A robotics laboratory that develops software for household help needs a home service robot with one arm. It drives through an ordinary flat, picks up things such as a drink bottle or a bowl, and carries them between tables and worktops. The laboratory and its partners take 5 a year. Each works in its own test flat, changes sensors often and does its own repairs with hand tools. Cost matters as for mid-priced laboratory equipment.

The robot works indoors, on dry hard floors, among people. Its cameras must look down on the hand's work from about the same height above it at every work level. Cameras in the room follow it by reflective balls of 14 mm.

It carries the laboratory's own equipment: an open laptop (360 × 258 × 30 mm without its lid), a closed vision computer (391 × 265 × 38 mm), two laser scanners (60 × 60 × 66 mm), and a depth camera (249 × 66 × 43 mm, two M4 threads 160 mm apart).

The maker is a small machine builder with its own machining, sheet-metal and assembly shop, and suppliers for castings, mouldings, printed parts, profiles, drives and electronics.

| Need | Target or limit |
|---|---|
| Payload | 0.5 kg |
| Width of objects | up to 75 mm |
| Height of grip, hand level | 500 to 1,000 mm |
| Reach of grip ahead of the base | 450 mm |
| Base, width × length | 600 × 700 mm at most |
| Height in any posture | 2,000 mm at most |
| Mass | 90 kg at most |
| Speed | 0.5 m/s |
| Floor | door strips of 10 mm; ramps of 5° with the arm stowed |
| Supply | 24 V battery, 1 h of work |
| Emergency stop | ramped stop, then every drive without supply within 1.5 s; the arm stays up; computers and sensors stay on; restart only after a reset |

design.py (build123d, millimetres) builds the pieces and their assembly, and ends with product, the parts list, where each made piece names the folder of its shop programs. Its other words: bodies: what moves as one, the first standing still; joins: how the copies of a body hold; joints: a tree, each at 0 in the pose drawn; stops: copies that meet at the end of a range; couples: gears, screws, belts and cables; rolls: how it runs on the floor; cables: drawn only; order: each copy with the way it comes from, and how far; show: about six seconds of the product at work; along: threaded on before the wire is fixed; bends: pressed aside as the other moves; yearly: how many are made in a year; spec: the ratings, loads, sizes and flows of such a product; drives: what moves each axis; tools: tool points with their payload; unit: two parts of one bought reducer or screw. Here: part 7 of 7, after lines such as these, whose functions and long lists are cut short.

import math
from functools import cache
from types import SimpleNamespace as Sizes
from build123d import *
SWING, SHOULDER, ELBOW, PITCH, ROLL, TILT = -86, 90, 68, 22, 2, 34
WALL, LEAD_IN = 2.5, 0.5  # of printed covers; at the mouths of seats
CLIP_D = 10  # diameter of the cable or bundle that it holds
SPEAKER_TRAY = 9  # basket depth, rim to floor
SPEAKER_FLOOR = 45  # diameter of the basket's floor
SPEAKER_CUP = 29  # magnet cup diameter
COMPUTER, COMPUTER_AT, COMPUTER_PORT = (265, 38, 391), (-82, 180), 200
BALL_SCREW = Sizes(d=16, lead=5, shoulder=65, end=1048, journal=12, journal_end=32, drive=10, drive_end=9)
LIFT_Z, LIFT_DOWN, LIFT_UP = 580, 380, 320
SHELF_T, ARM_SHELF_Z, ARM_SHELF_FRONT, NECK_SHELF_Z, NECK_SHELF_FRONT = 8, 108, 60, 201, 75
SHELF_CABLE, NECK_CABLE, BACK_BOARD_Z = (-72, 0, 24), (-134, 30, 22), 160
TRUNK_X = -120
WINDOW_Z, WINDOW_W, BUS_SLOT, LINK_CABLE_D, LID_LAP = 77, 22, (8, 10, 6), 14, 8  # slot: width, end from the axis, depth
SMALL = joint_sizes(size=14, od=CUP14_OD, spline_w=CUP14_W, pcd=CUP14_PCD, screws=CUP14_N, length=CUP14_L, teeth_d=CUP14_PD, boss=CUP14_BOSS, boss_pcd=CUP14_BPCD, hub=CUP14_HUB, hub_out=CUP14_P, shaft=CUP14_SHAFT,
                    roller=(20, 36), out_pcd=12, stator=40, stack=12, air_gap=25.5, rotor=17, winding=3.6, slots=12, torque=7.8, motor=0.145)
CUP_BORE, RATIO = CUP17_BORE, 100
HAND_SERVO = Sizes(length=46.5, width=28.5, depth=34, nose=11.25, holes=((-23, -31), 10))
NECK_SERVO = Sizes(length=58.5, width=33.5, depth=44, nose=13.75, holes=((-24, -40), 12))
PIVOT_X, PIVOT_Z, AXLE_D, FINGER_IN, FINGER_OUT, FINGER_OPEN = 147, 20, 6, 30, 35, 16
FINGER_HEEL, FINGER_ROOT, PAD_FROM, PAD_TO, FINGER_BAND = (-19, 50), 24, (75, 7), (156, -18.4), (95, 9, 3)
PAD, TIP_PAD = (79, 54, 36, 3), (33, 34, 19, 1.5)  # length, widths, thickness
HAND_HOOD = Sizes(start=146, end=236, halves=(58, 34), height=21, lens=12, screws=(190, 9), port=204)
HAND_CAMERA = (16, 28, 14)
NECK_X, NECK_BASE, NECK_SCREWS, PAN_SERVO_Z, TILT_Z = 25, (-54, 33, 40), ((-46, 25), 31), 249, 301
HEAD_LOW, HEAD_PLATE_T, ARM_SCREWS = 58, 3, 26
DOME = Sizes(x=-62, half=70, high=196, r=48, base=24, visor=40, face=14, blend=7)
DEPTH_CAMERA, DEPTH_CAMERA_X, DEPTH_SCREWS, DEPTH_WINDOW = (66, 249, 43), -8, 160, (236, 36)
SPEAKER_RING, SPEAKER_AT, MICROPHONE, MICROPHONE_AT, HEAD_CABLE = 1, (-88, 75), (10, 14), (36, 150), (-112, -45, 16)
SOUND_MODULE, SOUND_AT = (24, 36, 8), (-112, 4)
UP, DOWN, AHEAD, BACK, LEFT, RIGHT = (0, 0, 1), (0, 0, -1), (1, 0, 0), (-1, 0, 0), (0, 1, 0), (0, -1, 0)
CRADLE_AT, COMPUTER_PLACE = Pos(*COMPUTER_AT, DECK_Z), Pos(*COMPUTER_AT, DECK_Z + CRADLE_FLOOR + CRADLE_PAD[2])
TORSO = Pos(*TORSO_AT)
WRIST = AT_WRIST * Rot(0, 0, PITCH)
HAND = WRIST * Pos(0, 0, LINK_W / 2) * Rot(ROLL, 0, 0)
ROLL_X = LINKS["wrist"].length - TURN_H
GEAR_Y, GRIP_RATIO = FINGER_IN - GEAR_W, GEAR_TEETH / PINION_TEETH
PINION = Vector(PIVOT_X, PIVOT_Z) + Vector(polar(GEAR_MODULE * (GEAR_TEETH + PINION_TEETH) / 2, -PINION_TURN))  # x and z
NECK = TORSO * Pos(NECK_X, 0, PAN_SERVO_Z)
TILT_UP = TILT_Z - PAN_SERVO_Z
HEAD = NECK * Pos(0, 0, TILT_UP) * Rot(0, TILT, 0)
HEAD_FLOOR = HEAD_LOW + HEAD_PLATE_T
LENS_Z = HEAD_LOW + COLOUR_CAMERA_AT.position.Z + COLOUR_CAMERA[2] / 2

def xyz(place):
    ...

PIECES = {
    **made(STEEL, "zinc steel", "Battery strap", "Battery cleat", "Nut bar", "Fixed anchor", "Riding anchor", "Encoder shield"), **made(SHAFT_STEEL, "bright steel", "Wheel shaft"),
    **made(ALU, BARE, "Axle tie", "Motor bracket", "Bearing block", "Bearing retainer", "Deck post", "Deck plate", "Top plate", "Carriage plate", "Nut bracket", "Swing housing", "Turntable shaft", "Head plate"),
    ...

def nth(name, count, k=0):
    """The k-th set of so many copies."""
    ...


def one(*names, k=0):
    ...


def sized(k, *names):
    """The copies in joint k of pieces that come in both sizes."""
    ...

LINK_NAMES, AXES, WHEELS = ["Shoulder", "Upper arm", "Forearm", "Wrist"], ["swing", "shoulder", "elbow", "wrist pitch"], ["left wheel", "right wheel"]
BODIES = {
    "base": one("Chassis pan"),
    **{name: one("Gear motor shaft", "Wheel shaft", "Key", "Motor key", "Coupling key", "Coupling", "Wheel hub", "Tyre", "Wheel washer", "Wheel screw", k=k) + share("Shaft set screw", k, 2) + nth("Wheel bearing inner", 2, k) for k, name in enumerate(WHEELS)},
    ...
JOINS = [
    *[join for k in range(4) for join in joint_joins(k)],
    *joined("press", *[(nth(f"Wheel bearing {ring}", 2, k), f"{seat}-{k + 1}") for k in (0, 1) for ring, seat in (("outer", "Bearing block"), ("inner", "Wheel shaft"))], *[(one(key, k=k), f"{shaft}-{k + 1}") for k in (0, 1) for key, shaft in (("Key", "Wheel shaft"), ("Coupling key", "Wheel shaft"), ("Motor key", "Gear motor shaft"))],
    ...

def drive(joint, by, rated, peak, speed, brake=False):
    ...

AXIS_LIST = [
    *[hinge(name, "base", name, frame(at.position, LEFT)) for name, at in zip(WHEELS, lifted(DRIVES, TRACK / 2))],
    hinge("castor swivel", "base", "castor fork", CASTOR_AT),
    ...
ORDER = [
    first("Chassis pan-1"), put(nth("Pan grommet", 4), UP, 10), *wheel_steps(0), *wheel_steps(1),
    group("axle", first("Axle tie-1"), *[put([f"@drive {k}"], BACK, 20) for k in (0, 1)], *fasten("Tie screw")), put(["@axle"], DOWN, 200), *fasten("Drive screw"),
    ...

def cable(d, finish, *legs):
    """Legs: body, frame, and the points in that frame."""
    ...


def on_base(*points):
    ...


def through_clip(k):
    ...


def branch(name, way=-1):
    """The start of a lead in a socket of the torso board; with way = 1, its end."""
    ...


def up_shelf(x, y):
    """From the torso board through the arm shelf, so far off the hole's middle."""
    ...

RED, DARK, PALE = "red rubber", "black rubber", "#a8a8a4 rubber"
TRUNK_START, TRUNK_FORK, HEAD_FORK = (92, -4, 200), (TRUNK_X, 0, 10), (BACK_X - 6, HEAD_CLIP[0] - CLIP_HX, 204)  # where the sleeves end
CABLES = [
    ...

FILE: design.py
    *[cable(2.8, DARK, ("wrist", WRIST * Pos(apart, 0, 0), (ROLL_X - 16, 6, 62), (ROLL_X - 12, 14, WINDOW_Z - 5), (ROLL_X - 12, 28, WINDOW_Z - 4),
                         (ROLL_X - 20, 34, 60), (ROLL_X - 22, 30, 36), (ROLL_X - 6, 30, 20), (ROLL_X + 10, 30, 36), (ROLL_X + 10, 36, 88), (104, 44, 120)),  # the slack for the roll
            ("hand", HAND * Pos(0, apart, 0), (136, 46, 96), (180, 46, 88), (HAND_HOOD.port, 45.5, 64), (HAND_HOOD.port, 45.5, 48), (HAND_HOOD.port, 45.5, 34)), ("hand", HAND, *end))
      for apart, end in ((1.4, [(HAND_HOOD.port + 4, 46, 22), (HAND_HOOD.end - 14, 47, HAND_CAMERA[1] / 2)]), (-1.4, [(190, 46, 27), (179, 43, 21.5), (177, 33, 21.5), (176, 21, 24), (172, 9, 29), (PINION.X, 5.4, 24), (PINION.X, 5.4, PINION.Y + HAND_SERVO.nose)]))],
    cable(4, DARK, branch("pan"), up_shelf(6, 4), ("torso", TORSO, (-96, 12, 156), (-70, 10, 180), (-20, 0, 186), (0, 0, PAN_SERVO_Z - NECK_SERVO.depth))),
    cable(4, DARK, branch("tilt"), up_shelf(2, 8), ("torso", TORSO, (-100, 14, 164), (-78, 4, 184), (-72, 0, 210), (-92, 0, 250), (-104, 0, 290)), ("neck", NECK, (-104, 0, TILT_UP + 14), (-70, 0, TILT_UP + 4), (NECK_SERVO.nose - NECK_SERVO.length, 0, TILT_UP))),
    # the head's lead hangs in a loop behind the torso, which pays out 170 for pan and tilt
    cable(3.5, DARK, branch("head"), up_shelf(-7, 4), ("torso", TORSO, (-118, 26, 150), (-122, 34, 186), (NECK_CABLE[0] + 4, NECK_CABLE[1] + 4, NECK_SHELF_Z + 8), (-146, 33, 226), HEAD_FORK)),
    cable(CLIP_D, PALE, ("torso", TORSO, HEAD_FORK), through_clip(2), ("torso", TORSO, (-165, 30, 85), (-166, -3, 52), (-168, -36, 85), (-169, -38, 160), (-162, -38, 222), (-118, -38, 292)),
          ("head", HEAD, (*HEAD_CABLE[:2], HEAD_LOW - 30), (*HEAD_CABLE[:2], HEAD_FLOOR + 14))),
    *[cable(3.5, DARK, ("head", HEAD, (*HEAD_CABLE[:2], HEAD_FLOOR + 14), *way)) for way in (
        [(-96, -46, 92), (-60, -46, 86), (DEPTH_CAMERA_X - DEPTH_CAMERA[0] / 2, -46, 84)], [(-106, -30, 110), (-88, -6, 146), (-61, 0, LENS_Z)],
        [(-112, -30, 86), (SOUND_AT[0], SOUND_AT[1] - 12, HEAD_FLOOR + SOUND_MODULE[2])])],
    *[cable(2.5, DARK, ("head", HEAD, (SOUND_AT[0], SOUND_AT[1] + 12, HEAD_FLOOR + SOUND_MODULE[2]), *way)) for way in (
        [(-108, 26, 86), (-96, 46, 88), (SPEAKER_AT[0], SPEAKER_AT[1] - (SPEAKER_FLOOR + SPEAKER_CUP) / 4, HEAD_FLOOR + SPEAKER_RING + SPEAKER_TRAY + 1.5)],
        [(-104, 20, 108), (-70, 32, 140), (-10, 36, 150), (DOME.face - WALL - 2, *MICROPHONE_AT)])],
    # the hand camera's USB lead and the service lead hang outside
    cable(4.5, DARK, ("wrist", WRIST, (ROLL_X - 12, 18, WINDOW_Z - 6), (ROLL_X - 12, 30, WINDOW_Z - 6), (ROLL_X - 10, 38, 54), (ROLL_X - 14, 40, 4)), ("torso", Location(), (264, -100, 917), (244, -80, 772)),
          on_base((213, -50, 584), (222, -20, 395), (261, 0, 331), (298, 24, 304), (246, 54, 296), (140, 110, 339), (92, 150, 392), (120, 170, 451), (152, 180, 498), (137, 180, 530), (COMPUTER_AT[0] + COMPUTER[0] / 2 + 36, 180, COMPUTER_PLACE.position.Z + COMPUTER_PORT))),
    cable(6, PALE, ("torso", TORSO, HEAD_FORK, (-148, 27, 228), (NECK_CABLE[0] + 1, NECK_CABLE[1] - 3, NECK_SHELF_Z + 8), (-116, 20, 180), (-116, 12, 146), (TRUNK_X - 3, 7, ARM_SHELF_Z + 4), (-106, 14, 80), (-106, 18, 20), (-90, 20, -90), (-66, 16, -170)),
          on_base((137, 10, 586), (123, 40, 480), (64, 90, 394), (-38, 115, 345), (-150, 118, 326), (-230, 108, 324), (-280, 134, 325), (-288, 190, 327), (-262, 204, 340), (-236, 184, 362), (-214.5, 180, 366))),  # its slack for the lift lies on the deck
    # the trunk's fourth lead brings the depth camera's 12 V from the converter to the torso board
    cable(3.5, DARK, on_base((-87, 120, 114), (-70, 117, 110), (-53, 106, 104), (-42, 91, 109), (-38.5, 84.5, 123), (-38.5, 84, 136), (-36, 83, 156), (-10, 76, 186), (50, 46, 186), (80, 14, 188), TRUNK_START)),
    cable(3.5, DARK, ("torso", TORSO, TRUNK_FORK, (-108, -12, 22), (-101, -28, 38), (-107, -39, 51)), branch("camera", 1)),
]

product = {
    "name": "Home service robot",
    "yearly": 5,
    "pieces": PIECES,
    "bodies": BODIES,
    "joins": JOINS,
    "joints": AXIS_LIST,
    "stops": [{"joint": "lift", "at": at, "between": ["Carriage plate-1", buffer]} for at, buffer in ((-LIFT_DOWN, "Buffer-1"), (LIFT_UP, "Buffer-3"))],
    "bends": [[brush, "Carriage bracket-1"] for brush in nth("Slot brush", 2)],
    "couples": [
        {"follows": "lift screw", "drive": "lift", "ratio": -360 / BALL_SCREW.lead, "between": one("Ball screw", "Ball nut"), "unit": True},
        {"follows": "lift rotor", "drive": "lift screw", "between": one("Motor pulley", "Screw pulley"), "belt": "Lift belt-1"},
        *[{"follows": f"{name} rotor", "drive": name, "ratio": -RATIO, "between": sized(k, "Wave generator", "Flexspline"), "unit": True} for k, name in enumerate(AXES)],
        {"follows": "grip pinion", "drive": "grip", "ratio": GRIP_RATIO, "between": one("Grip pinion", "Finger gear")},
        {"follows": "idle finger", "drive": "grip", "ratio": 1, "between": ["Finger gear-2", "Finger gear-1"]}],
    "drives": [
        *[drive(name, one("Gear motor", "Gear motor shaft", k=k), 8, 20, 360) for k, name in enumerate(WHEELS)],
        drive("lift", one("Lift motor", "Lift motor shaft"), 400, 1000, 80, True),
        *[drive(name, sized(k, "Stator", "Rotor"), *rating, True) for k, (name, rating) in enumerate(zip(AXES, [(17, 34, 45), (17, 34, 45), (SMALL.torque, 18, 60), (5, 10, 90)]))],  # the gears pass on 70%; peaks are set by current
        drive("wrist roll", one("Hand servo", "Hand servo horn"), 2, 4.1, 90), drive("grip", ["Hand servo-2", "Grip servo shaft-1"], 4.7, 6, FINGER_OPEN),
        *[drive(name, one("Neck servo", "Neck servo horn", k=k), 3, 10.6, 90) for k, name in enumerate(["head pan", "head tilt"])]],
    "tools": [{"on": "Palm-1", "at": xyz(HAND * Pos(PIVOT_X + PAD_TO[0] - TIP_PAD[0], 0, 0)), "payload_kg": 0.5}],
    "rolls": {"along": list(AHEAD), "wheels": [[WHEELS[0], "Tyre-1"], [WHEELS[1], "Tyre-2"], ["castor wheel", "Castor wheel-1"]]},
    "cables": CABLES,
    "order": ORDER,
    "show": [
        {"move": {"shoulder": -20, "elbow": -15, "head pan": -40, "head tilt": -20}, "seconds": 0.7},
        {"move": {"swing": -SWING, "head pan": 0, "lift": -150, "roll": 100}, "seconds": 1.2},
        {"move": {"shoulder": -35, "elbow": 70 - ELBOW, "wrist pitch": -35 - PITCH, "wrist roll": -ROLL, "grip": FINGER_OPEN, "head tilt": 12, "lift": -260, "roll": 250}, "seconds": 1.2},
        {"move": {"roll": 350}, "seconds": 0.6},
        {"move": {"grip": 5}, "seconds": 0.5},
        {"move": {"lift": 120, "roll": 150, "head tilt": 0}, "seconds": 1.2},
        {"move": {"swing": -SWING - 50, "head pan": -50, "head tilt": -25, "wrist roll": 80}, "seconds": 1.2}],
    "spec": {"grams": 75000, "volts": 24, "run_hours": 1},
}
